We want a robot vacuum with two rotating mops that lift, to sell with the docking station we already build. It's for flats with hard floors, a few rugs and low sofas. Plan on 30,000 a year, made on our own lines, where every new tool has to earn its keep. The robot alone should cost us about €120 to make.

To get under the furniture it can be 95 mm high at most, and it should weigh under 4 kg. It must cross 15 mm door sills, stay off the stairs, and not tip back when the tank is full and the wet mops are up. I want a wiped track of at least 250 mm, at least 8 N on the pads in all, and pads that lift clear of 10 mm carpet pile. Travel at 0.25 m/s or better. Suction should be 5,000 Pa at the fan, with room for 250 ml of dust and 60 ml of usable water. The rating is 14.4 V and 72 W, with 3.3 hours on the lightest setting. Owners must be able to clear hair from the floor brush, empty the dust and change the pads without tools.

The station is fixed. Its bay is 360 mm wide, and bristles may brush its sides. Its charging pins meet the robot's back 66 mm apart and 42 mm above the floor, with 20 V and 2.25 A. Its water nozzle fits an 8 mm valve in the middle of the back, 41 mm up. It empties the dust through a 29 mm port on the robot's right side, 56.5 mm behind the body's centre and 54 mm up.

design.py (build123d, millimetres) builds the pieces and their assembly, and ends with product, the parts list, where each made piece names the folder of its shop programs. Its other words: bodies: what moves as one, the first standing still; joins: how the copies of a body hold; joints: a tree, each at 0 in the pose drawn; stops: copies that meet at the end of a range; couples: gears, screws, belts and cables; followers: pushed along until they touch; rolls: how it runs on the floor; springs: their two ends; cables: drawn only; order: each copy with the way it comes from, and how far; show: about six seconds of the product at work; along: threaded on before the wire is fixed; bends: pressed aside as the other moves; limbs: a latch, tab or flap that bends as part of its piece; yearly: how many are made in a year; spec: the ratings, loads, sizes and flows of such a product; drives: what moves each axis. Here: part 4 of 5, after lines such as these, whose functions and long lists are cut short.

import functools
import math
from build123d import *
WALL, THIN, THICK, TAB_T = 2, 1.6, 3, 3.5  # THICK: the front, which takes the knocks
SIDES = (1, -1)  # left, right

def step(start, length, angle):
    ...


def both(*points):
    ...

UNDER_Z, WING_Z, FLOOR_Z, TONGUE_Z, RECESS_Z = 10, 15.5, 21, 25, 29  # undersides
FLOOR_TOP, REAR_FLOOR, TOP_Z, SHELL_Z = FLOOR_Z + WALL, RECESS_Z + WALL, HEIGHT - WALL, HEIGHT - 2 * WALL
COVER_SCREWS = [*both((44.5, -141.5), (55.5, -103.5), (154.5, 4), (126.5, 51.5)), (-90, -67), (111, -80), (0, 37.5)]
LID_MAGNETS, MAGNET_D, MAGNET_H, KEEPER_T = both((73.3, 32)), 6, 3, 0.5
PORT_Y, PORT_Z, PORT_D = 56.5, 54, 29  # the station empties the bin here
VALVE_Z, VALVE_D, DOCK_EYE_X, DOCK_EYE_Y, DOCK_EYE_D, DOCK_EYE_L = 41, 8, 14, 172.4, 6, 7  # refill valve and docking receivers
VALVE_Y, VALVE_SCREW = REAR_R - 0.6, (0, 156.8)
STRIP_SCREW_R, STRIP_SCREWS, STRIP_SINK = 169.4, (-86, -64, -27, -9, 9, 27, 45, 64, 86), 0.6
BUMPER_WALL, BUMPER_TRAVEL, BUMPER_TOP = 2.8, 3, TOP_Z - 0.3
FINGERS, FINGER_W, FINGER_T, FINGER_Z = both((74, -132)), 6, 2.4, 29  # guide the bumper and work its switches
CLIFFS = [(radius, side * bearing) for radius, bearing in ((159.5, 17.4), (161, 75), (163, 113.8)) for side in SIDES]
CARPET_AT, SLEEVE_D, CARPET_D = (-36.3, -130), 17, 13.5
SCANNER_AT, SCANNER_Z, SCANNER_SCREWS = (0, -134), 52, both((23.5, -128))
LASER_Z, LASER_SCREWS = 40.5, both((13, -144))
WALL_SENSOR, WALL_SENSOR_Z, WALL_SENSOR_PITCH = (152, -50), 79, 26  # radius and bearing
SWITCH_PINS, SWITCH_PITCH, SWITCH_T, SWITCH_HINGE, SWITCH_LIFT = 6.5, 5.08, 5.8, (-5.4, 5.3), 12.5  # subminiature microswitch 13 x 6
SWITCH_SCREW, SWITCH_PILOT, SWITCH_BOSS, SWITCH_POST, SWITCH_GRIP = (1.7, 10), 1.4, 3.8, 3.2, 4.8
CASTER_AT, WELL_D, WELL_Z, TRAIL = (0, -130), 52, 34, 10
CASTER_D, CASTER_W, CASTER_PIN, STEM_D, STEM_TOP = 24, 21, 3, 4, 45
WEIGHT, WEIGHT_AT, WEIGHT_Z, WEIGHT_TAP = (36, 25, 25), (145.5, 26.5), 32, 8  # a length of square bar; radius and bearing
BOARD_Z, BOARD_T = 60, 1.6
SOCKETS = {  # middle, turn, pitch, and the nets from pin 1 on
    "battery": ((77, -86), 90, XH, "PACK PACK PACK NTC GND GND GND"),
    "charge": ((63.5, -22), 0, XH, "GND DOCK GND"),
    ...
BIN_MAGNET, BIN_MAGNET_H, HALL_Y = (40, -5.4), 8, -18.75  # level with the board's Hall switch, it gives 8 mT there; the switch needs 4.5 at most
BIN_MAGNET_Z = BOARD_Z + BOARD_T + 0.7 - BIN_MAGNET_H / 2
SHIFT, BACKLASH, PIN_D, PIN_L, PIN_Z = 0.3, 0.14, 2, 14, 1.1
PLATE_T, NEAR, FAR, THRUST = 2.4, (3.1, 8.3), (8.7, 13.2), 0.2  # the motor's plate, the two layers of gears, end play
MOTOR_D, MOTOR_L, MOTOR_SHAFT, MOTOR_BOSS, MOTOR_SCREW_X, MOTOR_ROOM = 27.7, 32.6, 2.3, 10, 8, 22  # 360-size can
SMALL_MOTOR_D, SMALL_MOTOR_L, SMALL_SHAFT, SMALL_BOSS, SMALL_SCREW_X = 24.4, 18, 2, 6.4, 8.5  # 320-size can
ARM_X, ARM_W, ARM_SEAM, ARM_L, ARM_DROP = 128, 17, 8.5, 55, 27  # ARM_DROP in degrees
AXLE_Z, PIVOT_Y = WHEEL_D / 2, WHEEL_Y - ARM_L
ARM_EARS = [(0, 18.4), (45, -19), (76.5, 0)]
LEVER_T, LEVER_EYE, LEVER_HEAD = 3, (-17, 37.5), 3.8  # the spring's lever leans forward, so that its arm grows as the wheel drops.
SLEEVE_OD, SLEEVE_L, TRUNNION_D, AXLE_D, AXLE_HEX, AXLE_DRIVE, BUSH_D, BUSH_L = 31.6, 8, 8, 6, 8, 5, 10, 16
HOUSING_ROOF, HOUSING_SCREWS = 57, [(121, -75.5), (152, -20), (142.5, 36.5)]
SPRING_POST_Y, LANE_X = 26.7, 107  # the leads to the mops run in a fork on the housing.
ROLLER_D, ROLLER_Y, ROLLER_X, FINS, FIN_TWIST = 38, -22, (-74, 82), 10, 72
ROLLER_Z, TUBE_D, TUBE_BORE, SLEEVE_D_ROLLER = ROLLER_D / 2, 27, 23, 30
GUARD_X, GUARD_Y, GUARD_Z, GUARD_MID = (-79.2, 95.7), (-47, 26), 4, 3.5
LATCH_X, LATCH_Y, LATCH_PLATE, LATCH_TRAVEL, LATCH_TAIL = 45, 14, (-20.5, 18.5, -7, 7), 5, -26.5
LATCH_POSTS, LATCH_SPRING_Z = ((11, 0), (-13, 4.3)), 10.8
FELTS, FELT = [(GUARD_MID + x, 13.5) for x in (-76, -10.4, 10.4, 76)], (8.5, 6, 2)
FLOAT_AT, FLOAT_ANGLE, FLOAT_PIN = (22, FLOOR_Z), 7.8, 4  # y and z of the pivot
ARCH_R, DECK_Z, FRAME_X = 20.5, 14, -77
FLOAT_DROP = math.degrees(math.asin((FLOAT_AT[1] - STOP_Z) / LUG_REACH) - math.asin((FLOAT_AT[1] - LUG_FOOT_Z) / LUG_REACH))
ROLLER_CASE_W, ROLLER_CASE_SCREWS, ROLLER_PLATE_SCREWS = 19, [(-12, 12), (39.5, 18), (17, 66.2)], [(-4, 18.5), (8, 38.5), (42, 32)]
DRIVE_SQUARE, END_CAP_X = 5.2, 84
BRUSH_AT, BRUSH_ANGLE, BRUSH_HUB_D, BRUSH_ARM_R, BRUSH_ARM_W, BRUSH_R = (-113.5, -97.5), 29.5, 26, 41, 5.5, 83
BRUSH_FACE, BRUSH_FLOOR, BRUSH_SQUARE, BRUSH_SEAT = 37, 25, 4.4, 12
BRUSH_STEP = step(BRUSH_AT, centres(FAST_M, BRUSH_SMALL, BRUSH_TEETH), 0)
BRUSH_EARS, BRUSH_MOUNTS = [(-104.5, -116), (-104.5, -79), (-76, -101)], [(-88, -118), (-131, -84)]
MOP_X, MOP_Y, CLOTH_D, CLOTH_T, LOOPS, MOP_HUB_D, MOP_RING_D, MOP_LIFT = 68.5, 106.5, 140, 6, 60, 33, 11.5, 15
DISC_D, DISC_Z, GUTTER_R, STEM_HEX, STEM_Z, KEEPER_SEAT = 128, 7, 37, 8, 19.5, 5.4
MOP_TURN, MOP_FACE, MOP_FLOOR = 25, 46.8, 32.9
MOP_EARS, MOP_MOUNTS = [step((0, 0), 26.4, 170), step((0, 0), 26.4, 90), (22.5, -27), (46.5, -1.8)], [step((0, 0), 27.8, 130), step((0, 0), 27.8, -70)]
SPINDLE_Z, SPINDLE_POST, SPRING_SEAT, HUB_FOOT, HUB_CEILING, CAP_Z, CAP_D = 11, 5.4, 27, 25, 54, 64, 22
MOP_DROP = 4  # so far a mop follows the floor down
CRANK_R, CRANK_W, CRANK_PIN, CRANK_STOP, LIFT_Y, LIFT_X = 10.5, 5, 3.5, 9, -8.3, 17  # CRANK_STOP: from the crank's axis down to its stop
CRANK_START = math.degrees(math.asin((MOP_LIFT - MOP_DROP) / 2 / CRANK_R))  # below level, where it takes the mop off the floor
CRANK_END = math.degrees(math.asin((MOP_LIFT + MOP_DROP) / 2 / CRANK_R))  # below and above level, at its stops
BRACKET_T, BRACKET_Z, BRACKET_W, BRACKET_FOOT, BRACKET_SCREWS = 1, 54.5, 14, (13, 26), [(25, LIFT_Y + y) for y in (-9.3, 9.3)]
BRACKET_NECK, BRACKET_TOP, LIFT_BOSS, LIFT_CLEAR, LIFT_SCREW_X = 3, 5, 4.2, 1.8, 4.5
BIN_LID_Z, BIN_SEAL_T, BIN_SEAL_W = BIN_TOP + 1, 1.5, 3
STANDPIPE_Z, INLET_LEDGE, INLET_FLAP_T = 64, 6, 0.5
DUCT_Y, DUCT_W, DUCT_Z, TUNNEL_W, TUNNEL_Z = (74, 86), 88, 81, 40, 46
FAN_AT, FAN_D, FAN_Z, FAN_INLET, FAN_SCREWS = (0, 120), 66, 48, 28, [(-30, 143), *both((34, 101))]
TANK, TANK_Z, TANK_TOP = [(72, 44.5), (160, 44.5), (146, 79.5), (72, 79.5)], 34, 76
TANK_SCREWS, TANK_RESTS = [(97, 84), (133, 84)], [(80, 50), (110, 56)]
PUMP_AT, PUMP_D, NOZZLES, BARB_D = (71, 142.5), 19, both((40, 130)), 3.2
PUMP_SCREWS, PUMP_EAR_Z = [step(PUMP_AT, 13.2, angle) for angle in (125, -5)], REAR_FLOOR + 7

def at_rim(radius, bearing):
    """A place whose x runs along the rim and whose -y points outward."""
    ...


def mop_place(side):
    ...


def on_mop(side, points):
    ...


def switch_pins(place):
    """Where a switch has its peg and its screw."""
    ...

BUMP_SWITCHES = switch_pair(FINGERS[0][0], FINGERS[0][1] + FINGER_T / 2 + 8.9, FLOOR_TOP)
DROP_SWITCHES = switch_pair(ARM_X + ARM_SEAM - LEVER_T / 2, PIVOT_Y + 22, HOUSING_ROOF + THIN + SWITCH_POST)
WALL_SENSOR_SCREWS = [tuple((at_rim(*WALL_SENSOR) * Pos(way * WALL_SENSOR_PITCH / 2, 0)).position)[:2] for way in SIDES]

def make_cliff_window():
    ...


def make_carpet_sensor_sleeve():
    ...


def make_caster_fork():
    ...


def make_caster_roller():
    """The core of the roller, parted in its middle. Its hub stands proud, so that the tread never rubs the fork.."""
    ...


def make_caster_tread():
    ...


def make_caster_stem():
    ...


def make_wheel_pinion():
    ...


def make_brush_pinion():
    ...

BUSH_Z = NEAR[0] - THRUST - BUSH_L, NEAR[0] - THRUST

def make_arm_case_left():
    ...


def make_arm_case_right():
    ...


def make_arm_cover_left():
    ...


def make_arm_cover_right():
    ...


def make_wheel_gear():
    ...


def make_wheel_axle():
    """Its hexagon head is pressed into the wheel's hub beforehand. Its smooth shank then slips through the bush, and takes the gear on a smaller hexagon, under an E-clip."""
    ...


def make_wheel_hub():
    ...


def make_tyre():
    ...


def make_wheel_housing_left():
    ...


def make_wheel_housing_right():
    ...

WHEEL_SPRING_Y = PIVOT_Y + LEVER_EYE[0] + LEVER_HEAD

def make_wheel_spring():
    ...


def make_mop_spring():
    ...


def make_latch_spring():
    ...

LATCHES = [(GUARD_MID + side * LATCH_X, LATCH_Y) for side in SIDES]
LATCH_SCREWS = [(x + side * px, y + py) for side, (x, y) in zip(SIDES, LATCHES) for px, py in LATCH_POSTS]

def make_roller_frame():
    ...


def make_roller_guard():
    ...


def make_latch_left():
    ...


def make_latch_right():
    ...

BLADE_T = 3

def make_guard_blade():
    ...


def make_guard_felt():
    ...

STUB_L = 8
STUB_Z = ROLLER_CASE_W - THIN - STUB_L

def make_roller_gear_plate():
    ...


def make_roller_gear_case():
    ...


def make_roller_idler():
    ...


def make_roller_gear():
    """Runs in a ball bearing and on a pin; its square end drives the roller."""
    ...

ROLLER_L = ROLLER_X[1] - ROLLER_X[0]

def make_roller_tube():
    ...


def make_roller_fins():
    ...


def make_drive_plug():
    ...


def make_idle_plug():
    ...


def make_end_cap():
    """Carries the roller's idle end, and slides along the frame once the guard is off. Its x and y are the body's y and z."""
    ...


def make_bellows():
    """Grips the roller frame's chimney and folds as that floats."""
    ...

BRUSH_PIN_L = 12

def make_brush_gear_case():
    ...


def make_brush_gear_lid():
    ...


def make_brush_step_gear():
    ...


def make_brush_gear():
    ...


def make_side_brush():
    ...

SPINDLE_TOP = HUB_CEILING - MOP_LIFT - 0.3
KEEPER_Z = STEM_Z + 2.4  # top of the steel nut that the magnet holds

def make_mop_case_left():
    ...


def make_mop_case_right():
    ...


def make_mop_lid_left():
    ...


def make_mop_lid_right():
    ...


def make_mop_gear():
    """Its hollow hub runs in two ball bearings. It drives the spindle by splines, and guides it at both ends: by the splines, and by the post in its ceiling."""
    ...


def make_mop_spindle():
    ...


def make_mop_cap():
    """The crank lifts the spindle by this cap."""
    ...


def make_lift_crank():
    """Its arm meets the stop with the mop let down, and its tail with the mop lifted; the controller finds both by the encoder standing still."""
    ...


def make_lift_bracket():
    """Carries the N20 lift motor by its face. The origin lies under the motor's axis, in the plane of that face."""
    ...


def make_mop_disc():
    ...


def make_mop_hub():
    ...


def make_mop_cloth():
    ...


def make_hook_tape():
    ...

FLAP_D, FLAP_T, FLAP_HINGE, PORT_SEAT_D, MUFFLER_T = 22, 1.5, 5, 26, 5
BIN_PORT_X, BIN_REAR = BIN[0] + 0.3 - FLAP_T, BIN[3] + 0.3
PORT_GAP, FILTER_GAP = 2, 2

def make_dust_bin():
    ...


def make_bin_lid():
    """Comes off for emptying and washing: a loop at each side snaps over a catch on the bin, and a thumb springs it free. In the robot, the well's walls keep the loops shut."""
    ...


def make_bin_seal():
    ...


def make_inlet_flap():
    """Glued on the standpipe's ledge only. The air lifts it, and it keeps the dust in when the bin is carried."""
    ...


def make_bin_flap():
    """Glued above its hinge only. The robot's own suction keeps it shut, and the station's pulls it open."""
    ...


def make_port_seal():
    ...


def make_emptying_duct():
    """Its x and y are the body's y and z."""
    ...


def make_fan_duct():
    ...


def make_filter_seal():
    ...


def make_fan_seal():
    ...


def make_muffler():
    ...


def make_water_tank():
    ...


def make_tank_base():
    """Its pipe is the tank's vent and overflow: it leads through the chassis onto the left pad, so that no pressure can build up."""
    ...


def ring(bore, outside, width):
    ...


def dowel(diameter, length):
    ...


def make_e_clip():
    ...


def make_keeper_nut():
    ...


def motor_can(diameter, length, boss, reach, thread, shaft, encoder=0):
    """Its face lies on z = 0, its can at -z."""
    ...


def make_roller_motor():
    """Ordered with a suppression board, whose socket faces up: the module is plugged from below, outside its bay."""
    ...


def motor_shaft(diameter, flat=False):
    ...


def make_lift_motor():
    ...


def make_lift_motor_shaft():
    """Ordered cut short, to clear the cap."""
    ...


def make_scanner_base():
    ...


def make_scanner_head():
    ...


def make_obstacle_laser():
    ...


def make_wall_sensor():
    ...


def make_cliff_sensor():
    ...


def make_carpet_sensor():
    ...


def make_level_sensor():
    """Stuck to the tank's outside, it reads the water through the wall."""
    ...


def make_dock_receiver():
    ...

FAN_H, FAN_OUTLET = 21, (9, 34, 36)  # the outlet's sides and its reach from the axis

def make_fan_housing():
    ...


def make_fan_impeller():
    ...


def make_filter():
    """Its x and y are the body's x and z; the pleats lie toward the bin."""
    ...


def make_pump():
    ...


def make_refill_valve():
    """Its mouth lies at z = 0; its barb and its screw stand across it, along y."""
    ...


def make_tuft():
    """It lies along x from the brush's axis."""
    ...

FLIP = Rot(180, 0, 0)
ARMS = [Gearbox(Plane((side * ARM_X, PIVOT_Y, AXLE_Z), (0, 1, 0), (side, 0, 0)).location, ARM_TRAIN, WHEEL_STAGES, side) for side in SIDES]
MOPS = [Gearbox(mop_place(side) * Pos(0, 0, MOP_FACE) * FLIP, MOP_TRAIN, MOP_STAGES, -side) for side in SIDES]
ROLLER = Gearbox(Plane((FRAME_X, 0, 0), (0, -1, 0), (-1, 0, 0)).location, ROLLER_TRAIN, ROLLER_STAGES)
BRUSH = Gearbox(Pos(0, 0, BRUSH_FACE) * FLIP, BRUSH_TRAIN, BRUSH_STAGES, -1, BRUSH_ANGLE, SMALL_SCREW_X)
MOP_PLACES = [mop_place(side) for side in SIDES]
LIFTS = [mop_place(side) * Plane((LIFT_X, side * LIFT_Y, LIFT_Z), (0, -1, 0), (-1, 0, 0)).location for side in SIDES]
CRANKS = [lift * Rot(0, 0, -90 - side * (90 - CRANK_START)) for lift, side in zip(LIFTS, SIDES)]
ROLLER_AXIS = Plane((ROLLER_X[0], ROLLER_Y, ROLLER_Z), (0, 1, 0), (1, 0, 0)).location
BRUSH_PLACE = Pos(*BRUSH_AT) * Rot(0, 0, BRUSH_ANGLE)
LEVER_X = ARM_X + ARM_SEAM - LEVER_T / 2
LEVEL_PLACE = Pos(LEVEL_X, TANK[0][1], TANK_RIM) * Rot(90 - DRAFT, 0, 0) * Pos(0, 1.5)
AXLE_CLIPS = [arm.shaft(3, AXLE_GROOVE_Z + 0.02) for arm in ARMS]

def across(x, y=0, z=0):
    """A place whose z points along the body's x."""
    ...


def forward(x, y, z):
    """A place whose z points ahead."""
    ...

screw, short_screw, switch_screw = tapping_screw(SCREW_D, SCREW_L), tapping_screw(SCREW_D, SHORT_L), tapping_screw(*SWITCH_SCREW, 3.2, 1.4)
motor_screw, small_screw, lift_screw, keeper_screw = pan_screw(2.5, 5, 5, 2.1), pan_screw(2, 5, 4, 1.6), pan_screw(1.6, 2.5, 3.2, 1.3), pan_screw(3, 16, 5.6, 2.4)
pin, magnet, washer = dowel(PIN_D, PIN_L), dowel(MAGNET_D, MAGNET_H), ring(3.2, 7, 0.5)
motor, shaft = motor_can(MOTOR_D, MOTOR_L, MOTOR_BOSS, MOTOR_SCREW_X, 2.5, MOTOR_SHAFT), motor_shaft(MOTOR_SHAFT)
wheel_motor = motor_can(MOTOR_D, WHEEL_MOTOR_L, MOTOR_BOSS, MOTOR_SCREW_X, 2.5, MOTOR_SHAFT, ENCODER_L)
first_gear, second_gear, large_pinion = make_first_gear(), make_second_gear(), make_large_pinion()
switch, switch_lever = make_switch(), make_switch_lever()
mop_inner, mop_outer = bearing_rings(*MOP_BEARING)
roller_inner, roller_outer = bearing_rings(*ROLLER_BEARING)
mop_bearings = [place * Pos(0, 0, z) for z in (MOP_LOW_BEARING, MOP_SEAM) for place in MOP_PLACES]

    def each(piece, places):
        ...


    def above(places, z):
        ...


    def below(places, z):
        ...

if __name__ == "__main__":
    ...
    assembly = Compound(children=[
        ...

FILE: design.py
        # Sensors
        *each(make_cliff_window(), [at_rim(*place) for place in CLIFFS]),  # Cliff window
        *each(make_cliff_sensor(), [at_rim(*place) for place in CLIFFS]),  # Cliff sensor
        Pos(*CARPET_AT, UNDER_Z) * make_carpet_sensor_sleeve(),  # Carpet sensor sleeve-1
        Pos(*CARPET_AT, UNDER_Z) * make_carpet_sensor(),  # Carpet sensor-1
        Pos(*SCANNER_AT, SCANNER_Z) * make_scanner_base(),  # Scanner base-1
        Pos(*SCANNER_AT, SCANNER_Z) * make_scanner_head(),  # Scanner head-1
        *each(screw, above(SCANNER_SCREWS, SCANNER_Z + WALL)),  # Scanner screw
        make_obstacle_laser(),  # Obstacle laser-1
        *each(screw, above(LASER_SCREWS, LASER_Z + WALL)),  # Laser screw
        Pos(0, 0, WALL_SENSOR_Z) * at_rim(*WALL_SENSOR) * make_wall_sensor(),  # Wall sensor-1
        *each(screw, below(WALL_SENSOR_SCREWS, WALL_SENSOR_Z - TAB_T)),  # Wall sensor screw
        *each(make_dock_receiver(), [forward(side * DOCK_EYE_X, DOCK_EYE_Y, VALVE_Z) for side in SIDES]),  # Dock receiver
        # Caster
        Pos(*CASTER_AT) * make_caster_fork(),  # Caster fork-1
        Pos(*CASTER_AT) * make_caster_stem(),  # Caster stem-1
        Pos(*CASTER_AT, STEM_TOP + 0.22) * make_e_clip(),  # Caster clip-1
        across(0, CASTER_AT[1] + TRAIL, CASTER_D / 2) * make_caster_roller(),  # Caster roller-1
        across(-16, CASTER_AT[1] + TRAIL, CASTER_D / 2) * dowel(CASTER_PIN, 32),  # Caster pin-1
        across(0, CASTER_AT[1] + TRAIL, CASTER_D / 2) * make_caster_tread(),  # Caster tread-1
        # Drive wheels
        ARMS[0].frame * make_arm_case_left(),  # Arm case left-1
        ARMS[1].frame * make_arm_case_right(),  # Arm case right-1
        ARMS[0].frame * make_arm_cover_left(),  # Arm cover left-1
        ARMS[1].frame * make_arm_cover_right(),  # Arm cover right-1
        *each(screw, [arm.at(ear, ARM_SEAM + WALL) for arm in ARMS for ear in ARM_EARS]),  # Arm screw
        *each(wheel_motor, [arm.motor() for arm in ARMS]),  # Wheel motor
        *each(motor_shaft(MOTOR_SHAFT, flat=True), [arm.shaft(0) for arm in ARMS]),  # Wheel motor shaft
        *each(motor_screw, [place for arm in ARMS for place in arm.motor_screws()]),  # Wheel motor screw
        *each(make_wheel_pinion(), [arm.shaft(0) for arm in ARMS]),  # Wheel pinion
        *each(first_gear, [box.shaft(1) for box in (*ARMS, *MOPS, ROLLER)]),  # First gear
        *each(second_gear, [box.shaft(2) for box in (*ARMS, *MOPS)]),  # Second gear
        *each(pin, [arm.shaft(k, PIN_Z) for arm in ARMS for k in (1, 2)]),  # Arm pin
        *each(make_wheel_gear(), [arm.shaft(3) for arm in ARMS]),  # Wheel gear
        *each(make_wheel_axle(), [arm.shaft(3) for arm in ARMS]),  # Wheel axle
        *each(make_e_clip(), AXLE_CLIPS),  # Axle clip
        *each(ring(AXLE_D, BUSH_D, BUSH_L), [arm.shaft(3, BUSH_Z[0]) for arm in ARMS]),  # Axle bush
        *each(make_wheel_hub(), [arm.shaft(3) for arm in ARMS]),  # Wheel hub
        *each(make_tyre(), [arm.shaft(3) for arm in ARMS]),  # Tyre
        make_wheel_housing_left(),  # Wheel housing left-1
        make_wheel_housing_right(),  # Wheel housing right-1
        *each(screw, above([(side * x, y) for side in SIDES for x, y in HOUSING_SCREWS], AXLE_Z + WALL)),  # Housing screw
        *each(make_wheel_spring(), [forward(side * LEVER_X, SPRING_POST_Y, AXLE_Z + LEVER_EYE[1]) for side in SIDES]),  # Wheel spring
        *each(switch, DROP_SWITCHES),  # Drop switch
        *each(switch_lever, DROP_SWITCHES),  # Drop switch lever
        *each(switch_screw, above([switch_pins(place)[1] for place in DROP_SWITCHES], HOUSING_ROOF + THIN + SWITCH_POST + SWITCH_T)),  # Drop switch screw
        # Roller module
        make_roller_frame(),  # Roller frame-1
        ROLLER.frame * make_roller_gear_plate(),  # Roller gear plate-1
        *each(screw, [ROLLER.at(place, PLATE_T) for place in ROLLER_PLATE_SCREWS]),  # Roller plate screw
        ROLLER.frame * make_roller_gear_case(),  # Roller gear case-1
        *each(screw, [ROLLER.at(place, ARM_SEAM + WALL) for place in ROLLER_CASE_SCREWS]),  # Roller case screw
        ROLLER.motor() * make_roller_motor(),  # Roller motor-1
        ROLLER.shaft(0) * shaft,  # Roller motor shaft-1
        *each(motor_screw, ROLLER.motor_screws()),  # Roller motor screw
        *each(large_pinion, [box.shaft(0) for box in (*MOPS, ROLLER)]),  # Large pinion
        ROLLER.shaft(2) * make_roller_idler(),  # Roller idler-1
        ROLLER.shaft(3) * make_roller_gear(),  # Roller gear-1
        *each(pin, [ROLLER.shaft(1, PIN_Z), ROLLER.shaft(2, PIN_Z)]),  # Roller gear pin
        ROLLER.shaft(3, STUB_Z) * dowel(PIN_D, STUB_L),  # Roller stub pin-1
        ROLLER.shaft(3, PLATE_T) * roller_inner,  # Roller bearing inner ring-1
        ROLLER.shaft(3, PLATE_T) * roller_outer,  # Roller bearing outer ring-1
        ROLLER_AXIS * make_roller_tube(),  # Roller tube-1
        ROLLER_AXIS * Rot(0, 0, 16) * make_roller_fins(),  # Roller fins-1
        ROLLER_AXIS * make_drive_plug(),  # Drive plug-1
        ROLLER_AXIS * Pos(0, 0, ROLLER_L) * FLIP * make_idle_plug(),  # Idle plug-1
        ROLLER_AXIS * Pos(0, 0, ROLLER_L - 7) * dowel(3, 12),  # Roller pin-1
        across(END_CAP_X) * make_end_cap(),  # End cap-1
        across(END_CAP_X, ROLLER_Y, ROLLER_Z) * ring(3.02, 6, 4),  # Roller bush-1
        make_roller_guard(),  # Roller guard-1
        Pos(0, 0, GUARD_Z - BLADE_T) * make_guard_blade(),  # Guard blade-1
        *each(make_guard_felt(), above(FELTS, GUARD_Z + 0.6 - FELT[2])),  # Guard felt
        Pos(*LATCHES[0]) * make_latch_left(),  # Latch left-1
        Pos(*LATCHES[1]) * make_latch_right(),  # Latch right-1
        *each(washer, above(LATCH_SCREWS, DECK_Z + WALL + 0.2)),  # Latch washer
        *each(screw, above(LATCH_SCREWS, DECK_Z + WALL + 0.7)),  # Latch screw
        *each(make_latch_spring(), [across(GUARD_MID + 1, LATCH_Y, LATCH_SPRING_Z), across(GUARD_MID - 1, LATCH_Y, LATCH_SPRING_Z) * FLIP]),  # Latch spring
        make_bellows(),  # Bellows-1
        # Side brush
        make_brush_gear_case(),  # Brush gear case-1
        make_brush_gear_lid(),  # Brush gear lid-1
        *each(screw, above(BRUSH_EARS, BRUSH_FACE)),  # Brush lid screw
        *each(screw, above(BRUSH_MOUNTS, BRUSH_FACE)),  # Brush mount screw
        BRUSH.motor() * motor_can(SMALL_MOTOR_D, SMALL_MOTOR_L, SMALL_BOSS, SMALL_SCREW_X, 2, SMALL_SHAFT),  # Brush motor-1
        BRUSH.shaft(0) * motor_shaft(SMALL_SHAFT, flat=True),  # Brush motor shaft-1
        *each(small_screw, BRUSH.motor_screws()),  # Brush motor screw
        BRUSH.shaft(0) * make_brush_pinion(),  # Brush pinion-1
        BRUSH.shaft(1, BRUSH_FACE) * FLIP * make_brush_step_gear(),  # Brush step gear-1
        Pos(*BRUSH_STEP, BRUSH_FACE - PIN_Z - BRUSH_PIN_L) * dowel(PIN_D, BRUSH_PIN_L),  # Brush pin-1
        BRUSH_PLACE * make_brush_gear(),  # Brush gear-1
        BRUSH_PLACE * make_side_brush(),  # Side brush-1
        *each(make_tuft(), [BRUSH_PLACE * Rot(0, 0, 120 * k) for k in range(3)]),  # Tuft
        Pos(*BRUSH_AT, BRUSH_SEAT) * FLIP * screw,  # Side brush screw-1
        # Mops
        MOP_PLACES[0] * make_mop_case_left(),  # Mop case left-1
        MOP_PLACES[1] * make_mop_case_right(),  # Mop case right-1
        MOP_PLACES[0] * make_mop_lid_left(),  # Mop lid left-1
        MOP_PLACES[1] * make_mop_lid_right(),  # Mop lid right-1
        *each(screw, above([p for side in SIDES for p in on_mop(side, MOP_EARS)], MOP_FACE)),  # Mop lid screw
        *each(screw, above([p for side in SIDES for p in on_mop(side, MOP_MOUNTS)], MOP_FACE)),  # Mop mount screw
        *each(motor, [mop.motor() for mop in MOPS]),  # Mop motor
        *each(shaft, [mop.shaft(0) for mop in MOPS]),  # Mop motor shaft
        *each(motor_screw, [place for mop in MOPS for place in mop.motor_screws()]),  # Mop motor screw
        *each(pin, [mop.shaft(k, PIN_Z) for mop in MOPS for k in (1, 2)]),  # Mop pin
        *each(make_mop_gear(), MOP_PLACES),  # Mop gear
        *each(mop_inner, mop_bearings),  # Mop bearing inner ring
        *each(mop_outer, mop_bearings),  # Mop bearing outer ring
        *each(make_mop_spindle(), MOP_PLACES),  # Mop spindle
        *each(magnet, [place * Pos(0, 0, KEEPER_Z) for place in MOP_PLACES]),  # Mop magnet
        *each(make_mop_spring(), [place * Pos(0, 0, SPRING_SEAT) for place in MOP_PLACES]),  # Mop spring
        *each(make_mop_cap(), MOP_PLACES),  # Mop cap
        *each(screw, [place * Pos(0, 0, CAP_Z + WALL) for place in MOP_PLACES]),  # Cap screw
        *each(make_lift_bracket(), [mop_place(side) * Pos(LIFT_X, side * LIFT_Y, BRACKET_Z) for side in SIDES]),  # Lift bracket
        *each(screw, above([p for side in SIDES for p in on_mop(side, BRACKET_SCREWS)], BRACKET_Z + BRACKET_T)),  # Bracket screw
        *each(make_lift_motor(), LIFTS),  # Lift motor
        *each(make_lift_motor_shaft(), CRANKS),  # Lift motor shaft
        *each(lift_screw, [lift * Pos(way * LIFT_SCREW_X, 0, BRACKET_T) for lift in LIFTS for way in SIDES]),  # Lift motor screw
        *each(make_lift_crank(), CRANKS),  # Lift crank
        *each(make_mop_disc(), MOP_PLACES),  # Mop disc
        *each(make_mop_hub(), MOP_PLACES),  # Mop hub
        *each(make_hook_tape(), [place * Pos(0, 0, CLOTH_T) for place in MOP_PLACES]),  # Hook tape
        *each(make_mop_cloth(), [Pos(side * MOP_X, MOP_Y) * Rot(0, 0, side * 90 / LOOPS + 90 / LOOPS) for side in SIDES]),  # Mop cloth
        *each(make_keeper_nut(), [place * Pos(0, 0, STEM_Z) for place in MOP_PLACES]),  # Keeper nut
        *each(keeper_screw, [place * Pos(0, 0, KEEPER_SEAT) * FLIP for place in MOP_PLACES]),  # Keeper screw
        # Air and water
        make_dust_bin(),  # Dust bin-1
        make_bin_lid(),  # Bin lid-1
        Pos(0, 0, BIN_LID_Z - BIN_SEAL_T) * make_bin_seal(),  # Bin seal-1
        Pos(0, 0, STANDPIPE_Z) * make_inlet_flap(),  # Inlet flap-1

        Pos(*BIN_MAGNET, BIN_MAGNET_Z) * dowel(MAGNET_D, BIN_MAGNET_H),  # Bin magnet-1
        forward(0, BIN_REAR, 0) * make_filter(),  # Filter-1
        across(BIN_PORT_X, PORT_Y, PORT_Z) * make_bin_flap(),  # Bin flap-1
        across(BIN_PORT_X - PORT_GAP, PORT_Y, PORT_Z) * make_port_seal(),  # Port seal-1
        across(0) * make_emptying_duct(),  # Emptying duct-1
        make_fan_duct(),  # Fan duct-1
        forward(0, DUCT_Y[0], 0) * make_filter_seal(),  # Filter seal-1
        Pos(*FAN_AT, TUNNEL_Z) * make_fan_seal(),  # Fan seal-1
        Pos(*FAN_AT, FAN_Z) * make_fan_housing(),  # Fan housing-1
        Pos(*FAN_AT, FAN_Z) * make_fan_impeller(),  # Fan impeller-1
        *each(screw, above(FAN_SCREWS, FAN_Z + WALL)),  # Fan screw
        forward(0, FAN_AT[1] + FAN_OUTLET[2] + MUFFLER_T, 0) * make_muffler(),  # Muffler-1
        make_water_tank(),  # Water tank-1
        make_tank_base(),  # Tank base-1
        *each(screw, above(TANK_SCREWS, TANK_Z + TAB_T)),  # Tank screw
        LEVEL_PLACE * make_level_sensor(),  # Level sensor-1
        Pos(*PUMP_AT, REAR_FLOOR) * make_pump(),  # Water pump-1
        *each(screw, above(PUMP_SCREWS, PUMP_EAR_Z + WALL)),  # Pump screw
        forward(0, VALVE_Y, VALVE_Z) * make_refill_valve(),  # Refill valve-1
        Pos(*VALVE_SCREW, VALVE_Z - VALVE_D / 2 + WALL) * screw,  # Valve screw-1
    ])


# ---------------------------------------------------------------- product

UP, DOWN, LEFT, RIGHT, AHEAD, BACK = [0, 0, 1], [0, 0, -1], [1, 0, 0], [-1, 0, 0], [0, -1, 0], [0, 1, 0]
BLACK, GLOSS, GREY, NATURAL = "#2b2b2c plastic", "#19191a plastic", "#8c8c8c plastic", "#efede4 plastic"
ACETAL, NYLON = "acetal (POM)", "PA6-GF30"


def made(material, finish, *names, **more):
    return {name: {"folder": name.lower().replace(" ", "_"), "material": material, "finish": finish, **more} for name in names}


def bought(what, *names, **more):
    return {name: {"bought": what, **more} for name in names}


def unit(what, fixed, moving, grams, finish="zinc steel", material="steel", reach=0, thread=0, pitch=0, depth=3):
    threads = [{"male": False, "d": thread, "pitch": pitch, "from": [x, 0, 0], "to": [x, 0, -depth]} for x in (reach, -reach) if reach]
    return {**bought(what, fixed, grams=grams[0], finish=finish, material=material, threads=threads), **bought(what, moving, grams=grams[1], finish=finish, material=material)}


def copies(name, count, first=1):
    return [f"{name}-{first + k}" for k in range(count)]


def one(*names):
    return [f"{name}-1" for name in names]


def spot(place):
    return [round(v, 3) for v in place.position]


def way(place, sign=1):
    return [round(sign * v, 5) for v in place.z_axis.direction]


def hinge(name, on, moves, place, **more):
    return {"name": name, "type": "hinge", "on": on, "moves": moves, "at": spot(place), "axis": way(place), **more}


def slide(name, on, moves, at, axis, travel, **more):
    return {"name": name, "type": "slide", "on": on, "moves": moves, "at": at, "axis": axis, "range": travel, **more}


def put(names, source=None, travel=100, **more):
    return {"put": [names] if isinstance(names, str) else names, **({"from": source, "travel": travel} if source else {}), **more}


def group(name, *steps):
    return {"group": name, "steps": list(steps)}


def joined(how, base, *others):
    return [[other, base, how] for other in others]


pieces = {
    **made("ABS", BLACK, "Bumper strip", "Roller frame", "Roller guard", "End cap", "Drive plug", "Idle plug", "Roller tube"),
    **made("ABS", BLACK, "Mop disc", "Emptying duct"),
    **made("ABS", GLOSS, "Roller gear case"),
    **made("PC-ABS", GLOSS, "Top plate", "Lid"),
    **made("PC-ABS", BLACK, "Chassis", "Bottom cover", "Top shell", "Bumper", "Wheel housing left", "Wheel housing right", "Fan duct"),
    **made("ABS", "#e4e4e4 plastic", "Mop hub"),
    **made("ABS", "#2f6fe0 plastic", "Water tank", "Tank base"),
    **made("PC", "clear", "Cliff window", "Dust bin", "Bin lid"),
    **made("PC", "#120c10 plastic", "Scanner window", "Laser window"),
    **made(NYLON, GLOSS, "Arm case left", "Arm case right", "Arm cover left", "Arm cover right"),
    **made(NYLON, BLACK, "Mop case left", "Mop case right", "Mop lid left", "Mop lid right", "Brush gear case", "Brush gear lid", "Roller gear plate", "Mop spindle", "Lift crank", "Wheel hub"),
    **made(ACETAL, NATURAL, "First gear", "Wheel gear", "Mop gear", "Roller gear", "Brush gear", "Brush pinion"),
    **made("PA6", NATURAL, "Wheel pinion", "Second gear", "Roller idler", "Brush step gear", "Mop cap"),
    **made(ACETAL, BLACK, "Latch left", "Latch right"),
    **made(ACETAL, GLOSS, "Caster fork"),
    **made("PA6", BLACK, "Caster roller"),
    **made("PA6", GREY, "Side brush"),
    **made("TPU", "#222222 rubber", "Tyre", "Caster tread"),
    **made("TPE", "#7d7d7d rubber", "Roller fins"),
    **made("TPE", "black rubber", "Bellows", "Carpet sensor sleeve"),
    **made("silicone", "#3a3a3c rubber", "Keypad"),
    **made("rubber EPDM", "black rubber", "Guard blade", "Bin flap", "Inlet flap"),
    **made("foam", "dark grey", "Port seal", "Filter seal", "Fan seal", "Bin seal", "Muffler", "Battery pad"),
    **made("felt", "#484848", "Guard felt"),
    **made("fabric", "#b4b4b4", "Mop cloth"),
    **made("fabric", "white", "Hook tape"),
    **made("sintered steel", "steel", "Large pinion"),
    **made("cold-heading steel C10C", "zinc steel", "Wheel axle", "Caster stem"),
    **made("mild steel S235", "zinc steel", "Counterweight", threads=[{"male": False, "d": 3, "pitch": 0.5, "from": [0, 0, 0], "to": [0, 0, WEIGHT_TAP]}]),
    **made("galvanised steel DX51D", "zinc steel", "Lift bracket", "Lid keeper"),
    **made("brass C260", "nickel", "Charging contact"),
    **made("stainless spring steel 301", "stainless steel", "Bumper spring", flexible=True),
    **made("spring steel", "steel", "Wheel spring", "Latch spring"),
    **made("stainless steel 304", "stainless steel", "Mop spring"),
    **made("FR4", "green", "Main board", "Key board"),
    **bought("TAPPING 2.2x8", "Cover screw", "Top screw", "Key board screw", "Main board screw", "Strip screw", "Scanner screw", "Laser screw", "Arm screw", "Housing screw", "Wall sensor screw", "Bracket screw", "Tank screw"),
    **bought("TAPPING 2.2x8", "Roller plate screw", "Roller case screw", "Latch screw", "Brush lid screw", "Brush mount screw", "Side brush screw", "Mop lid screw", "Mop mount screw", "Cap screw", "Fan screw"),
    **bought("TAPPING 2.2x8", "Pump screw", "Valve screw"),
    **bought("TAPPING 2.2x5", "Contact screw", "Spring screw"),
    **bought("TAPPING 1.7x10", "Bumper switch screw", "Drop switch screw"),
    # All metric screws are bought with a locking patch on the thread
    **bought("ISO7045 M2.5x5", "Wheel motor screw", "Roller motor screw", "Mop motor screw"),
    **bought("ISO7045 M2x5", "Brush motor screw"),
    **bought("ISO7045 M1.6x2.5", "Lift motor screw"),
    **bought("ISO7045 M3x16", "Keeper screw", "Counterweight screw", material="stainless steel 304", finish="stainless steel"),
    **bought("ISO4032 M3", "Keeper nut"),
    **bought("ISO7089 M3", "Latch washer"),
    **bought("DIN6799 3.2", "Caster clip", "Axle clip"),
    **bought("ISO2338 2x14", "Arm pin", "Mop pin", "Roller gear pin"),
    **bought("ISO2338 2x12", "Brush pin"),
    **bought("ISO2338 2x8", "Roller stub pin"),
    **bought("ISO2338 3x12", "Roller pin"),
    **bought("ISO2338 3x32", "Caster pin"),
    **bought("MAGNET 6x3", "Lid magnet", "Mop magnet"),
    **bought("MAGNET 6x8", "Bin magnet"),
    **bought("BEARING 6803", "Mop bearing inner ring", "Mop bearing outer ring"),
    **bought("BEARING 688", "Roller bearing inner ring", "Roller bearing outer ring"),
    **bought("sintered bronze bush 6 x 10 x 16", "Axle bush", material="sintered bronze", finish="bronze"),
    **bought("sintered bronze bush 3 x 6 x 4", "Roller bush", material="sintered bronze", finish="bronze"),
    **unit("brushed DC motor 28 x 25, 14.4 V, 5000 rpm, 8 mN m, with Hall encoder and suppression", "Wheel motor", "Wheel motor shaft", (59, 0.7), reach=MOTOR_SCREW_X, thread=2.5, pitch=0.45),
    **unit("brushed DC motor 365, 14.4 V, 11000 rpm, 8 mN m, with suppression", "Mop motor", "Mop motor shaft", (65, 0.7), reach=MOTOR_SCREW_X, thread=2.5, pitch=0.45),
    **unit("brushed DC motor 385, 14.4 V, 11500 rpm, 12 mN m, with suppression board and socket", "Roller motor", "Roller motor shaft", (82, 0.7), reach=MOTOR_SCREW_X, thread=2.5, pitch=0.45),
    **unit("brushed DC motor 320, 14.4 V, 6500 rpm, 1.3 mN m, with suppression", "Brush motor", "Brush motor shaft", (28, 0.5), reach=SMALL_SCREW_X, thread=2, pitch=0.4),
    **unit("micro metal gear motor N20 380:1, 12 V, 60 rpm, 0.12 N m, with two-channel encoder", "Lift motor", "Lift motor shaft", (11.5, 0.6), reach=LIFT_SCREW_X, thread=1.6, pitch=0.35, depth=2),
    **unit("brushless suction fan motor with driver, 14.4 V 40 W, 5000 Pa, 30000 rpm", "Fan housing", "Fan impeller", (125, 20), BLACK, "PC"),
    **unit("360 degree laser scanner with motor and encoder, 5 V 1 W, serial", "Scanner base", "Scanner head", (28, 17), GLOSS, "PC"),
    **bought("subminiature microswitch with lever, 13 x 6, 3 A", "Bumper switch", "Drop switch", material="pbt", finish=BLACK, grams=0.5),
    **bought("subminiature microswitch with lever, 13 x 6, 3 A", "Bumper switch lever", "Drop switch lever", material="stainless steel 301", finish="stainless steel", grams=0.1),
    **bought("lithium-ion pack 4S2P 18650, 14.4 V 5.2 Ah, 10 A, with protection board, thermistor and socket", "Battery", material="PVC", finish="#2458c8 plastic", grams=400),
    **bought("line laser obstacle sensor, 5 V 0.5 W, serial", "Obstacle laser", material="PC", finish=GLOSS, grams=9),
    **bought("infrared wall distance sensor, 3.3 V", "Wall sensor", material="PC", finish=GLOSS, grams=2),
    **bought("infrared reflective cliff sensor with socket, 3.3 V", "Cliff sensor", material="PC", finish="#555555 plastic", grams=1),
    **bought("infrared docking receiver 38 kHz, 3.3 V", "Dock receiver", material="PC", finish=GLOSS, grams=0.3),
    **bought("ultrasonic carpet sensor 300 kHz with driver and socket, 3.3 V", "Carpet sensor", material="aluminium", finish="#4a4a4a paint", grams=3),
    **bought("mylar loudspeaker 28 mm, 8 ohm, 0.5 W", "Speaker", material="steel", finish="zinc steel", grams=5.5),
    **bought("peristaltic water pump with two outlets, 12 V 1.5 W", "Water pump", material="POM", finish=NATURAL, grams=28),
    **bought("non-return valve 8 mm with 3 mm barb", "Refill valve", material="POM", finish=NATURAL, grams=1),
    **bought("pleated HEPA filter cartridge 78 x 28 x 10 in a soft frame, with mesh pre-filter", "Filter", material="TPE", finish="white", grams=9),
    **bought("capacitive liquid level sensor strip, self-adhesive, 3.3 V", "Level sensor", material="FR4", finish="green", grams=1.5),
    **bought("light pipe 2 x 7 with collar", "Light pipe", material="PC", finish="clear", grams=0.03),
    **bought("tuft of nylon bristles 0.2 x 48", "Tuft", material="PA6", finish=GREY, grams=0.3, flexible=True),
}

bodies = {
    "chassis": ["Chassis-1"],
    "bumper": one("Bumper", "Scanner window", "Laser window", "Bumper strip") + copies("Strip screw", len(STRIP_SCREWS)),
    "caster": one("Caster fork", "Caster stem", "Caster clip", "Caster pin"),
    "caster roller": one("Caster roller", "Caster tread"),
    "scanner": one("Scanner head"),
    "fan": one("Fan impeller"),
    "roller frame": one("Roller frame", "Roller gear plate", "Roller gear case", "Roller motor", "Roller bearing outer ring", "End cap", "Roller bush", "Roller guard", "Guard blade", "Roller stub pin")
    + copies("Roller plate screw", 3) + copies("Roller case screw", 3) + copies("Roller motor screw", 2) + copies("Roller gear pin", 2) + copies("Guard felt", 4) + copies("Latch spring", 2),
    "roller": one("Roller gear", "Roller bearing inner ring", "Roller tube", "Roller fins", "Drive plug", "Idle plug", "Roller pin"),
    "side brush": one("Brush gear", "Side brush", "Side brush screw") + copies("Tuft", 3),
}
joints = [
    slide("bumper", "chassis", "bumper", [0, FINGERS[0][1], FLOOR_Z], BACK, [0, BUMPER_TRAVEL]),  # a glancing blow turns it about the far finger and works one switch only
    hinge("caster swivel", "chassis", "caster", Pos(*CASTER_AT, WELL_Z + 5)),
    hinge("caster roller", "caster", "caster roller", across(0, CASTER_AT[1] + TRAIL, CASTER_D / 2)),
    hinge("scanner", "chassis", "scanner", Pos(*SCANNER_AT, SCANNER_Z + 10)),
    hinge("fan", "chassis", "fan", Pos(*FAN_AT, FAN_Z + FAN_H)),
    hinge("roller float", "chassis", "roller frame", across(0, *FLOAT_AT), range=[-FLOAT_ANGLE, FLOAT_DROP], holds_by="load", lifted=True),
    hinge("roller", "roller frame", "roller", ROLLER.shaft(3, PLATE_T)),
    hinge("side brush", "chassis", "side brush", BRUSH.shaft(2, 15)),
]
stops = [
    {"joint": "bumper", "at": 0, "between": ["Bumper strip-1", "Chassis-1"]},
    {"joint": "bumper", "at": BUMPER_TRAVEL, "between": ["Bumper-1", "Chassis-1"]},
    {"joint": "roller float", "at": FLOAT_DROP, "between": ["Roller frame-1", "Bottom cover-1"]},
    {"joint": "roller float", "at": -FLOAT_ANGLE, "between": ["Roller frame-1", "Chassis-1"]},
]
joins = [
    *joined("glue", "Bumper-1", "Scanner window-1", "Laser window-1"),
    *joined("snap", "Chassis-1", *copies("Cliff window", 6)),
    ["Bellows-1", "Chassis-1", "press"], ["Light pipe-1", "Keypad-1", "press"],
    *joined("press", "Carpet sensor sleeve-1", "Carpet sensor-1", "Bottom cover-1"),
    *joined("glue", "Top shell-1", "Top plate-1", *copies("Lid magnet", 2)),
    *joined("glue", "Lid-1", *copies("Lid keeper", 2)),
    *[[f"Lid keeper-{n}", f"Lid magnet-{n}", "magnet"] for n in (1, 2)],
    *joined("glue", "Chassis-1", "Battery pad-1", "Emptying duct-1", "Speaker-1", *copies("Dock receiver", 2)),
    ["Fan duct-1", "Chassis-1", "weld"], ["Water tank-1", "Tank base-1", "weld"],  # by ultrasound
    ["Level sensor-1", "Water tank-1", "glue"],
    ["Bin lid-1", "Dust bin-1", "snap"], ["Bin seal-1", "Bin lid-1", "glue"],
    *joined("glue", "Fan duct-1", "Filter seal-1", "Fan seal-1"),
    ["Port seal-1", "Emptying duct-1", "glue"], ["Muffler-1", "Fan housing-1", "glue"],
    *joined("glue", "Dust bin-1", "Bin flap-1", "Inlet flap-1", "Bin magnet-1"),
    ["Filter-1", "Dust bin-1", "press"],
    ["Caster stem-1", "Caster fork-1", "press"], ["Caster pin-1", "Caster fork-1", "snap"], ["Caster tread-1", "Caster roller-1", "overmould"],
    *joined("press", "Roller gear plate-1", "Roller bearing outer ring-1", "Roller gear pin-1", "Roller gear pin-2"),
    ["Roller stub pin-1", "Roller gear case-1", "press"], ["Roller gear-1", "Roller bearing inner ring-1", "press"],
    *joined("glue", "Roller tube-1", "Drive plug-1", "Idle plug-1"),
    ["Roller fins-1", "Roller tube-1", "overmould"], ["Roller pin-1", "Idle plug-1", "press"], ["Roller bush-1", "End cap-1", "press"],
    ["Roller guard-1", "Roller frame-1", "snap"],
    *joined("glue", "Roller guard-1", "Guard blade-1", *copies("Guard felt", 4)),
    ["Brush pin-1", "Brush gear case-1", "press"],
    *joined("glue", "Side brush-1", *copies("Tuft", 3)),
]
couples, followers, springs, drives = [], [], [], []
order = []  # tyres, tread and fins are moulded onto their cores, not pushed on
bends = [["Bumper spring-1", "Bumper-1"], ["Bellows-1", "Roller frame-1"]]


def gear_train(box, name, on, motor, shaft, gears, rated, peak, rpm):
    """Lists the shafts of a gearbox, their meshes and its drive; gears run from the motor's pinion to the output."""
    shafts = [f"{name} {part}" for part in ("rotor", "first gear", "second gear")][:len(gears) - 1] + [name]
    for k, (driver, driven) in enumerate(box.stages):
        bodies[shafts[k]] = [gears[k]] + [shaft] * (k == 0)
        joints.append(hinge(shafts[k], on, shafts[k], box.shaft(k, NEAR[1] if k else 0)))
        couples.append({"follows": shafts[k], "drive": shafts[k + 1], "ratio": -driven / driver, "between": [gears[k], gears[k + 1]]})
    joins.append([gears[0], shaft, "press"])
    drives.append({"joint": name, "by": [motor, shaft], "rated": rated, "peak": peak, "speed": 6 * rpm})


gear_train(ROLLER, "roller", "roller frame", "Roller motor-1", "Roller motor shaft-1", ["Large pinion-3", "First gear-5", "Roller idler-1", "Roller gear-1"], 0.07, 0.25, 1200)
gear_train(BRUSH, "side brush", "chassis", "Brush motor-1", "Brush motor shaft-1", ["Brush pinion-1", "Brush step gear-1", "Brush gear-1"], 0.03, 0.1, 180)
drives += [{"joint": "scanner", "by": ["Scanner base-1", "Scanner head-1"], "rated": 0.001, "peak": 0.003, "speed": 2160},
           {"joint": "fan", "by": ["Fan housing-1", "Fan impeller-1"], "rated": 0.009, "peak": 0.016, "speed": 180000}]

for n, side, hand, arm, mop, lift in zip((1, 2), SIDES, ("left", "right"), ARMS, MOPS, LIFTS):
    def own(*names):
        return [f"{name}-{n}" for name in names]

    def share(name, count):
        return copies(name, count, 1 + count * (n - 1))

    # The wheel on its sprung arm
    case, cover, housing = one(f"Arm case {hand}", f"Arm cover {hand}", f"Wheel housing {hand}")
    outward, inward = way(arm.frame), way(arm.frame, -1)
    bodies[f"{hand} arm"] = [case, cover, *own("Wheel motor", "Axle bush"), *share("Arm screw", 3), *share("Arm pin", 2), *share("Wheel motor screw", 2)]
    bodies[f"{hand} wheel"] = own("Wheel gear", "Wheel axle", "Axle clip", "Wheel hub", "Tyre")
    joints += [hinge(f"{hand} suspension", "chassis", f"{hand} arm", across(side * LEVER_X, PIVOT_Y, AXLE_Z), range=[-ARM_DROP, 0], holds_by="load", lifted=True),
               hinge(f"{hand} wheel", f"{hand} arm", f"{hand} wheel", arm.shaft(3, -5))]
    stops += [{"joint": f"{hand} suspension", "at": angle, "between": [case, housing]} for angle in (0, -ARM_DROP)]
    gear_train(arm, f"{hand} wheel", f"{hand} arm", *own("Wheel motor", "Wheel motor shaft"), own("Wheel pinion", "First gear", "Second gear", "Wheel gear"), 0.33, 0.9, 82)
    springs.append({"copy": f"Wheel spring-{n}", "from": [f"{hand} arm", [side * LEVER_X, WHEEL_SPRING_Y, AXLE_Z + LEVER_EYE[1]]], "to": ["chassis", [side * LEVER_X, SPRING_POST_Y, AXLE_Z + LEVER_EYE[1]]]})
    for name, place, pusher in (("Drop", DROP_SWITCHES[n - 1], case), ("Bumper", BUMP_SWITCHES[n - 1], "Bumper strip-1")):
        lever = f"{hand} {name.lower()} switch"
        bodies[lever] = own(f"{name} switch lever")
        joints.append(hinge(lever, "chassis", lever, place * Pos(*SWITCH_HINGE, SWITCH_T / 2) * FLIP, range=[0, 12]))
        followers.append({"joint": lever, "between": [*bodies[lever], pusher], "toward": -1})
    joins += [*joined("press", case, f"Axle bush-{n}", *share("Arm pin", 2)), *joined("press", f"Wheel axle-{n}", *own("Wheel gear", "Wheel hub")),
              [*own("Tyre", "Wheel hub"), "overmould"]]
    order += [
        group(f"{hand} wheel motor", put(own("Wheel motor", "Wheel motor shaft")), put(own("Wheel pinion"), outward, 20)),
        group(f"{hand} wheel", put(own("Wheel hub")), put(own("Tyre"), inward, 30), put(own("Wheel axle"), inward, 50)),
        group(f"{hand} arm", put(case), put(own("Axle bush"), outward, 30), put(share("Arm pin", 2), outward, 30), put(f"@{hand} wheel motor", inward, 30), put(share("Wheel motor screw", 2), outward, 30),
              put(f"@{hand} wheel", inward, 50), put(own("Wheel gear"), outward, 30), put(own("Axle clip"), path=[[0, -7, 0], [20 * side, 0, 0]]),
              put(own("First gear"), outward, 30), put(own("Second gear"), outward, 30), put(cover, outward, 30), put(share("Arm screw", 3), outward, 30)),
    ]

    # The mop, its drive and its lift
    case, lid = one(f"Mop case {hand}", f"Mop lid {hand}")
    first, second, axis = f"First gear-{n + 2}", f"Second gear-{n + 2}", [side * MOP_X, MOP_Y]
    low, high = ([f"Mop bearing {part} ring-{k}" for part in ("inner", "outer")] for k in (n, n + 2))
    bodies[f"{hand} mop gear"] = [*own("Mop gear", "Mop spring"), low[0], high[0]]
    bodies[f"{hand} mop"] = own("Mop spindle", "Mop magnet", "Mop cap", "Cap screw", "Mop disc", "Mop hub", "Hook tape", "Mop cloth", "Keeper nut", "Keeper screw")
    bodies[f"{hand} lift crank"] = own("Lift crank", "Lift motor shaft")
    swing = sorted([side * (CRANK_END - CRANK_START), -side * (CRANK_END + CRANK_START)])  # for mopping it backs off to its stop, clear of the cap
    stops += [{"joint": f"{hand} lift crank", "at": angle, "between": [*own("Lift crank"), lid]} for angle in swing]
    joints += [hinge(f"{hand} mop spin", "chassis", f"{hand} mop gear", mop.shaft(3, NEAR[1])),
               slide(f"{hand} mop lift", f"{hand} mop gear", f"{hand} mop", [*axis, SPINDLE_TOP], UP, [-MOP_DROP, MOP_LIFT], lifted=True),
               hinge(f"{hand} lift crank", "chassis", f"{hand} lift crank", lift, range=swing, lifted=True)]
    gear_train(mop, f"{hand} mop spin", "chassis", *own("Mop motor", "Mop motor shaft"), [f"Large pinion-{n}", first, second, f"Mop gear-{n}"], 0.3, 0.9, 190)
    drives.append({"joint": f"{hand} lift crank", "by": own("Lift motor", "Lift motor shaft"), "rated": 0.12, "peak": 0.25, "speed": 120})
    followers.append({"joint": f"{hand} mop lift", "between": own("Mop cap", "Lift crank"), "toward": -1})
    springs.append({"copy": f"Mop spring-{n}", "from": [f"{hand} mop", [*axis, SPRING_SEAT]], "to": [f"{hand} mop gear", [*axis, HUB_CEILING]]})
    joins += [*joined("press", case, low[1], *share("Mop pin", 2)), [high[1], lid, "press"], *joined("press", f"Mop gear-{n}", low[0], high[0]),
              [*own("Mop magnet", "Mop spindle"), "glue"], [*own("Keeper nut", "Mop magnet"), "magnet"], [*own("Lift crank", "Lift motor shaft"), "press"],
              *joined("glue", f"Mop disc-{n}", *own("Mop hub", "Hook tape")),
              [*own("Mop cloth", "Hook tape"), "glue"]]  # hook and loop, which the user peels apart
    order += [
        group(f"{hand} mop motor", put(own("Mop motor", "Mop motor shaft")), put(own("Large pinion"), DOWN, 20)),
        group(f"{hand} mop lid", put(lid), put(high, DOWN, 20), put(f"@{hand} mop motor", UP, 20), put(share("Mop motor screw", 2), DOWN, 20)),
        group(f"{hand} lift", put(own("Lift bracket")), put(own("Lift motor", "Lift motor shaft"), way(lift, -1), 30), put(share("Lift motor screw", 2), way(lift), 20), put(own("Lift crank"), way(lift), 20)),
        group(f"{hand} spindle", put(own("Mop spindle")), put(own("Mop magnet"), DOWN, 20), put(own("Mop spring"), UP, 40)),
        group(f"{hand} mop drive", put(case), put(low, UP, 30), put(share("Mop pin", 2), UP, 30), put(second, UP, 30), put(first, UP, 30), put(own("Mop gear"), UP, 40),
              put(f"@{hand} mop lid", UP, 30), put(share("Mop lid screw", 4), UP, 50), put(f"@{hand} lift", UP, 50), put(share("Bracket screw", 2), UP, 50),
              put(f"@{hand} spindle", DOWN, 60), put(own("Mop cap"), UP, 30), put(own("Cap screw"), UP, 30)),
        group(f"{hand} mop", put(own("Mop disc")), put(own("Hook tape"), DOWN, 20), put(own("Keeper screw"), DOWN, 30), put(own("Keeper nut"), UP, 20), put(own("Mop hub"), DOWN, 20), put(own("Mop cloth"), DOWN, 20)),
    ]

    # The guard's latch
    latch, (x, y) = f"Latch {hand}-1", LATCHES[n - 1]
    bodies[f"{hand} latch"] = [latch, *share("Latch washer", 2), *share("Latch screw", 2)]
    joints.append(slide(f"{hand} latch", "roller frame", f"{hand} latch", [x, y, DECK_Z], inward, [0, LATCH_TRAVEL]))
    stops += [{"joint": f"{hand} latch", "at": end, "between": [latch, "Roller frame-1"]} for end in (0, LATCH_TRAVEL)]
    springs.append({"copy": f"Latch spring-{n}", "from": ["roller frame", [GUARD_MID + side, y, LATCH_SPRING_Z]], "to": [f"{hand} latch", [x + side * LATCH_TAIL, y, LATCH_SPRING_Z]]})

order += [
    group("roller motor", put(one("Roller motor", "Roller motor shaft")), put("Large pinion-3", RIGHT, 20)),
    group("roller gear case", put("Roller gear case-1"), put("Roller stub pin-1", LEFT, 30)),
    group("left latch", put("Latch left-1"), put("Latch spring-1", RIGHT, 20)),
    group("right latch", put("Latch right-1"), put("Latch spring-2", LEFT, 20)),
    group("roller module", put("Roller frame-1"), put("Roller gear plate-1", RIGHT, 20), put(copies("Roller plate screw", 3), RIGHT, 30), put("@roller motor", LEFT, 20), put(copies("Roller motor screw", 2), RIGHT, 20),
          put(one("Roller bearing inner ring", "Roller bearing outer ring"), RIGHT, 20), put(copies("Roller gear pin", 2), RIGHT, 20), put("Roller gear-1", RIGHT, 30), put("First gear-5", RIGHT, 20), put("Roller idler-1", RIGHT, 20),
          put("@roller gear case", RIGHT, 30), put(copies("Roller case screw", 3), RIGHT, 30),
          put("@left latch", DOWN, 30), put("@right latch", DOWN, 30), put(copies("Latch washer", 4), UP, 40), put(copies("Latch screw", 4), UP, 40)),
    group("end cap", put("End cap-1"), put("Roller bush-1", RIGHT, 20)),
    group("roller", put("Roller tube-1"), put("Roller fins-1", LEFT, 170), put("Drive plug-1", RIGHT, 20), put("Idle plug-1", LEFT, 20), put("Roller pin-1", LEFT, 20), put("@end cap", LEFT, 20)),
    group("guard", put("Roller guard-1"), put(["Guard blade-1", *copies("Guard felt", 4)], DOWN, 10)),
    group("brush lid", put("Brush gear lid-1"), put(one("Brush motor", "Brush motor shaft"), UP, 20), put(copies("Brush motor screw", 2), DOWN, 20), put("Brush pinion-1", DOWN, 20)),
    group("brush drive", put("Brush gear case-1"), put("Brush pin-1", UP, 20), put("Brush gear-1", UP, 30), put("Brush step gear-1", UP, 20), put("@brush lid", UP, 20), put(copies("Brush lid screw", 3), UP, 30)),
    group("side brush", put("Side brush-1"), put(copies("Tuft", 3), UP, 20)),
    group("caster", put("Caster fork-1"), put("Caster stem-1", DOWN, 50)),
    group("caster roller", put("Caster roller-1"), put("Caster tread-1", LEFT, 30), put("Caster pin-1", LEFT, 40)),
    *[group(f"cliff sensor {n}", put(f"Cliff window-{n}"), put(f"Cliff sensor-{n}", UP, 10)) for n in range(1, 7)],
    group("bumper", put("Bumper-1"), put(one("Scanner window", "Laser window"), BACK, 100)),
    group("top", put("Top shell-1"), put(copies("Lid magnet", 2), UP, 10), put("Top plate-1", UP, 10), put("Keypad-1", DOWN, 20), put("Light pipe-1", DOWN, 20), put("Key board-1", DOWN, 20), put(copies("Key board screw", 2), DOWN, 20),
          put("Wall sensor-1", DOWN, 20), put(copies("Wall sensor screw", 2), DOWN, 20)),
    group("carpet sensor", put("Carpet sensor sleeve-1"), put("Carpet sensor-1", DOWN, 20)),
    group("bottom cover", put("Bottom cover-1"), put("@carpet sensor", UP, 20)),
    group("lid", put("Lid-1"), put(copies("Lid keeper", 2), DOWN, 10)),
    group("bin lid", put("Bin lid-1"), put("Bin seal-1", DOWN, 20)),
    group("bin", put("Dust bin-1"), put("Filter-1", BACK, 20), put("Bin flap-1", RIGHT, 10), put(one("Bin magnet", "Inlet flap"), UP, 40), put("@bin lid", UP, 20)),
    group("fan duct", put("Fan duct-1"), put("Filter seal-1", AHEAD, 10), put("Fan seal-1", UP, 40)),
    group("fan", put(one("Fan housing", "Fan impeller")), put("Muffler-1", BACK, 10)),
    group("tank", put("Tank base-1"), put("Water tank-1", UP, 45), put("Level sensor-1", AHEAD, 10)),
    # The chassis from above
    put("Chassis-1"), put("@fan duct", UP), put("Emptying duct-1", RIGHT, 120), put("Port seal-1", UP), put("Refill valve-1", AHEAD, 14), put(copies("Dock receiver", 2), BACK, 30), put(one("Speaker", "Bellows", "Water pump"), UP),
    put(["Valve screw-1", *copies("Pump screw", 2)], UP),
    put(copies("Charging contact", 2), UP), put(copies("Contact screw", 2), UP), put(["Bumper switch-1", "Bumper switch lever-1"], UP), put(["Bumper switch-2", "Bumper switch lever-2"], UP), put(copies("Bumper switch screw", 2), UP),
    put("@caster", DOWN, 60), put("Caster clip-1", RIGHT, 12), put("@caster roller", DOWN, 40),
    put("@left arm", UP, 120), put("@right arm", UP, 120), put(one("Wheel housing left", "Wheel housing right"), UP), put(copies("Housing screw", 6), UP),
    put(["Drop switch-1", "Drop switch lever-1"], UP), put(["Drop switch-2", "Drop switch lever-2"], UP), put(copies("Drop switch screw", 2), UP), put(copies("Wheel spring", 2), UP),
    put("@brush drive", UP), put(copies("Brush mount screw", 2), UP),
    put("@tank", UP), put(copies("Tank screw", 2), UP), put("@left mop drive", UP), put("@right mop drive", UP), put(copies("Mop mount screw", 4), UP),
    put("@fan", UP), put(copies("Fan screw", 3), UP),
    put("Bumper spring-1", UP), put(copies("Spring screw", 2), UP), put("Obstacle laser-1", UP), put(copies("Laser screw", 2), UP),
    *[put(f"@cliff sensor {n}", DOWN, 30) for n in range(1, 7)], put(copies("Counterweight", 2), UP), put(copies("Counterweight screw", 2), DOWN, 40),
    put(one("Scanner base", "Scanner head"), UP), put(copies("Scanner screw", 2), UP), put("Main board-1", UP), put(copies("Main board screw", 5), UP),
    # All leads are plugged into the board now. Those for the roller module, the pack and the carpet sensor are left hanging through the floor
    put("@top", UP, 50), put(copies("Top screw", 6), DOWN),
    # From below; each of those three is plugged as it is offered up
    put("@bumper", AHEAD, 200), put("Bumper strip-1", DOWN, 40), put(copies("Strip screw", len(STRIP_SCREWS)), DOWN, 40),
    put("@roller module", DOWN), put("Battery pad-1", DOWN, 60), put("Battery-1", DOWN, 60), put("@bottom cover", DOWN, 40), put(copies("Cover screw", len(COVER_SCREWS)), DOWN, 40),
    # What the user takes off
    put("@roller", path=[[4.3, 0, 0], [0, 0, -60]]),
    put("@guard", DOWN, 40, aside={copy: [-side * LATCH_TRAVEL, 0, 0] for side, hand in zip(SIDES, ("left", "right")) for copy in bodies[f"{hand} latch"]}),
    put("@side brush", DOWN, 30), put("Side brush screw-1", DOWN, 30), put("@left mop", DOWN, 40), put("@right mop", DOWN, 40), put("@bin", UP), put("@lid", UP, 30),
]


def lead(d, finish, *corners, end="chassis"):
    """A cable or tube along those corners, rounded to a little over three diameters."""
    corners = [Vector(corner) for corner in corners]
    ways = [(b - a).normalized() for a, b in zip(corners, corners[1:])]
    points = [(corners[0], ways[0])]
    for corner, before, after in zip(corners[1:], ways, ways[1:]):
        reach = 3.2 * d * math.tan(math.radians(before.get_angle(after)) / 2)
        points += [(corner - before * reach, before), (corner + after * reach, after)]
    through = [["chassis", [round(v, 2) for v in at], [round(v, 4) for v in along]] for at, along in points + [(corners[-1], ways[-1])]]
    for point in through[-3 if end != "chassis" else -1:]:
        point[0] = end
    return {"d": d, "finish": finish, "through": through}


def plug(socket, z, *pins):
    """For each of those pins of a socket on the main board: where its core starts."""
    middle, turn, pitch, nets = SOCKETS[socket]
    places = [step(middle, pitch * (pin - (len(nets.split()) + 1) / 2), turn) for pin in pins]
    return [[Vector(*place, BOARD_Z + BOARD_T), Vector(*place, z)] for place in places]


def pair(d, starts, *corners, tags=(), end="chassis"):
    """A red and a black core, side by side from their pins on. At a motor or a switch they part, and each runs along y of its tag's place onto the tag."""
    (_, red), (_, black) = starts
    corners = [Vector(corner) for corner in corners]
    ways = [(b - a).normalized() for a, b in zip([(red + black) / 2, *corners], corners)]
    shift = Vector(UP).cross(ways[0]).normalized()
    shift *= math.copysign(d / 2, shift.dot(red - black))
    shifts = []
    for before, after in zip(ways, [*ways[1:], ways[-1]]):
        shifts.append(shift - before * (shift.dot(after) / (1 + before.dot(after))))
        shift = shifts[-1] - after * shifts[-1].dot(after)
    cores = [start + [corner + shift * side for corner, shift in zip(corners, shifts)] for start, side in zip(starts, SIDES)]
    for core, tag in zip(cores, sorted(tags, key=lambda tag: -tag.position.dot(shift))):
        core += [(tag * Pos(0, 7)).position, tag.position]
    return [lead(d, finish, *core, end=end) for finish, core in zip((RED, WIRE), cores)]


def motor_tags(motor, diameter, length, side):
    return [motor * Rot(0, 0, 90 - 90 * side) * Pos(x, 0, -length - 1.5) for x, _ in both((diameter / 3 + 0.25, 0))]


def switch_tags(switch):
    """The common pin and the one that closes."""
    return [switch * Pos(x, -5, SWITCH_T / 2) * Rot(0, 0, 180) for x in (-SWITCH_PITCH, 0)]


def sided(side, *corners):
    return [(side * x, y, z) for x, y, z in corners]


def behind_bin(x, z, k):
    """Lane k of the bundle that runs along the left of the bin and dives under the fan."""
    dx, dy = 2 * (k % 2), 2.2 * (k // 2)
    return [(x, -14 - dx, z), (x, 70 + dx / 2, z), (41 + dx, 96 + dx / 2 + dy, z), (36 + dx, 109 + dy, 66), (36 + dx, 111 + dy, 42 + dy), (26 + dx, 128, 39 + dy)]
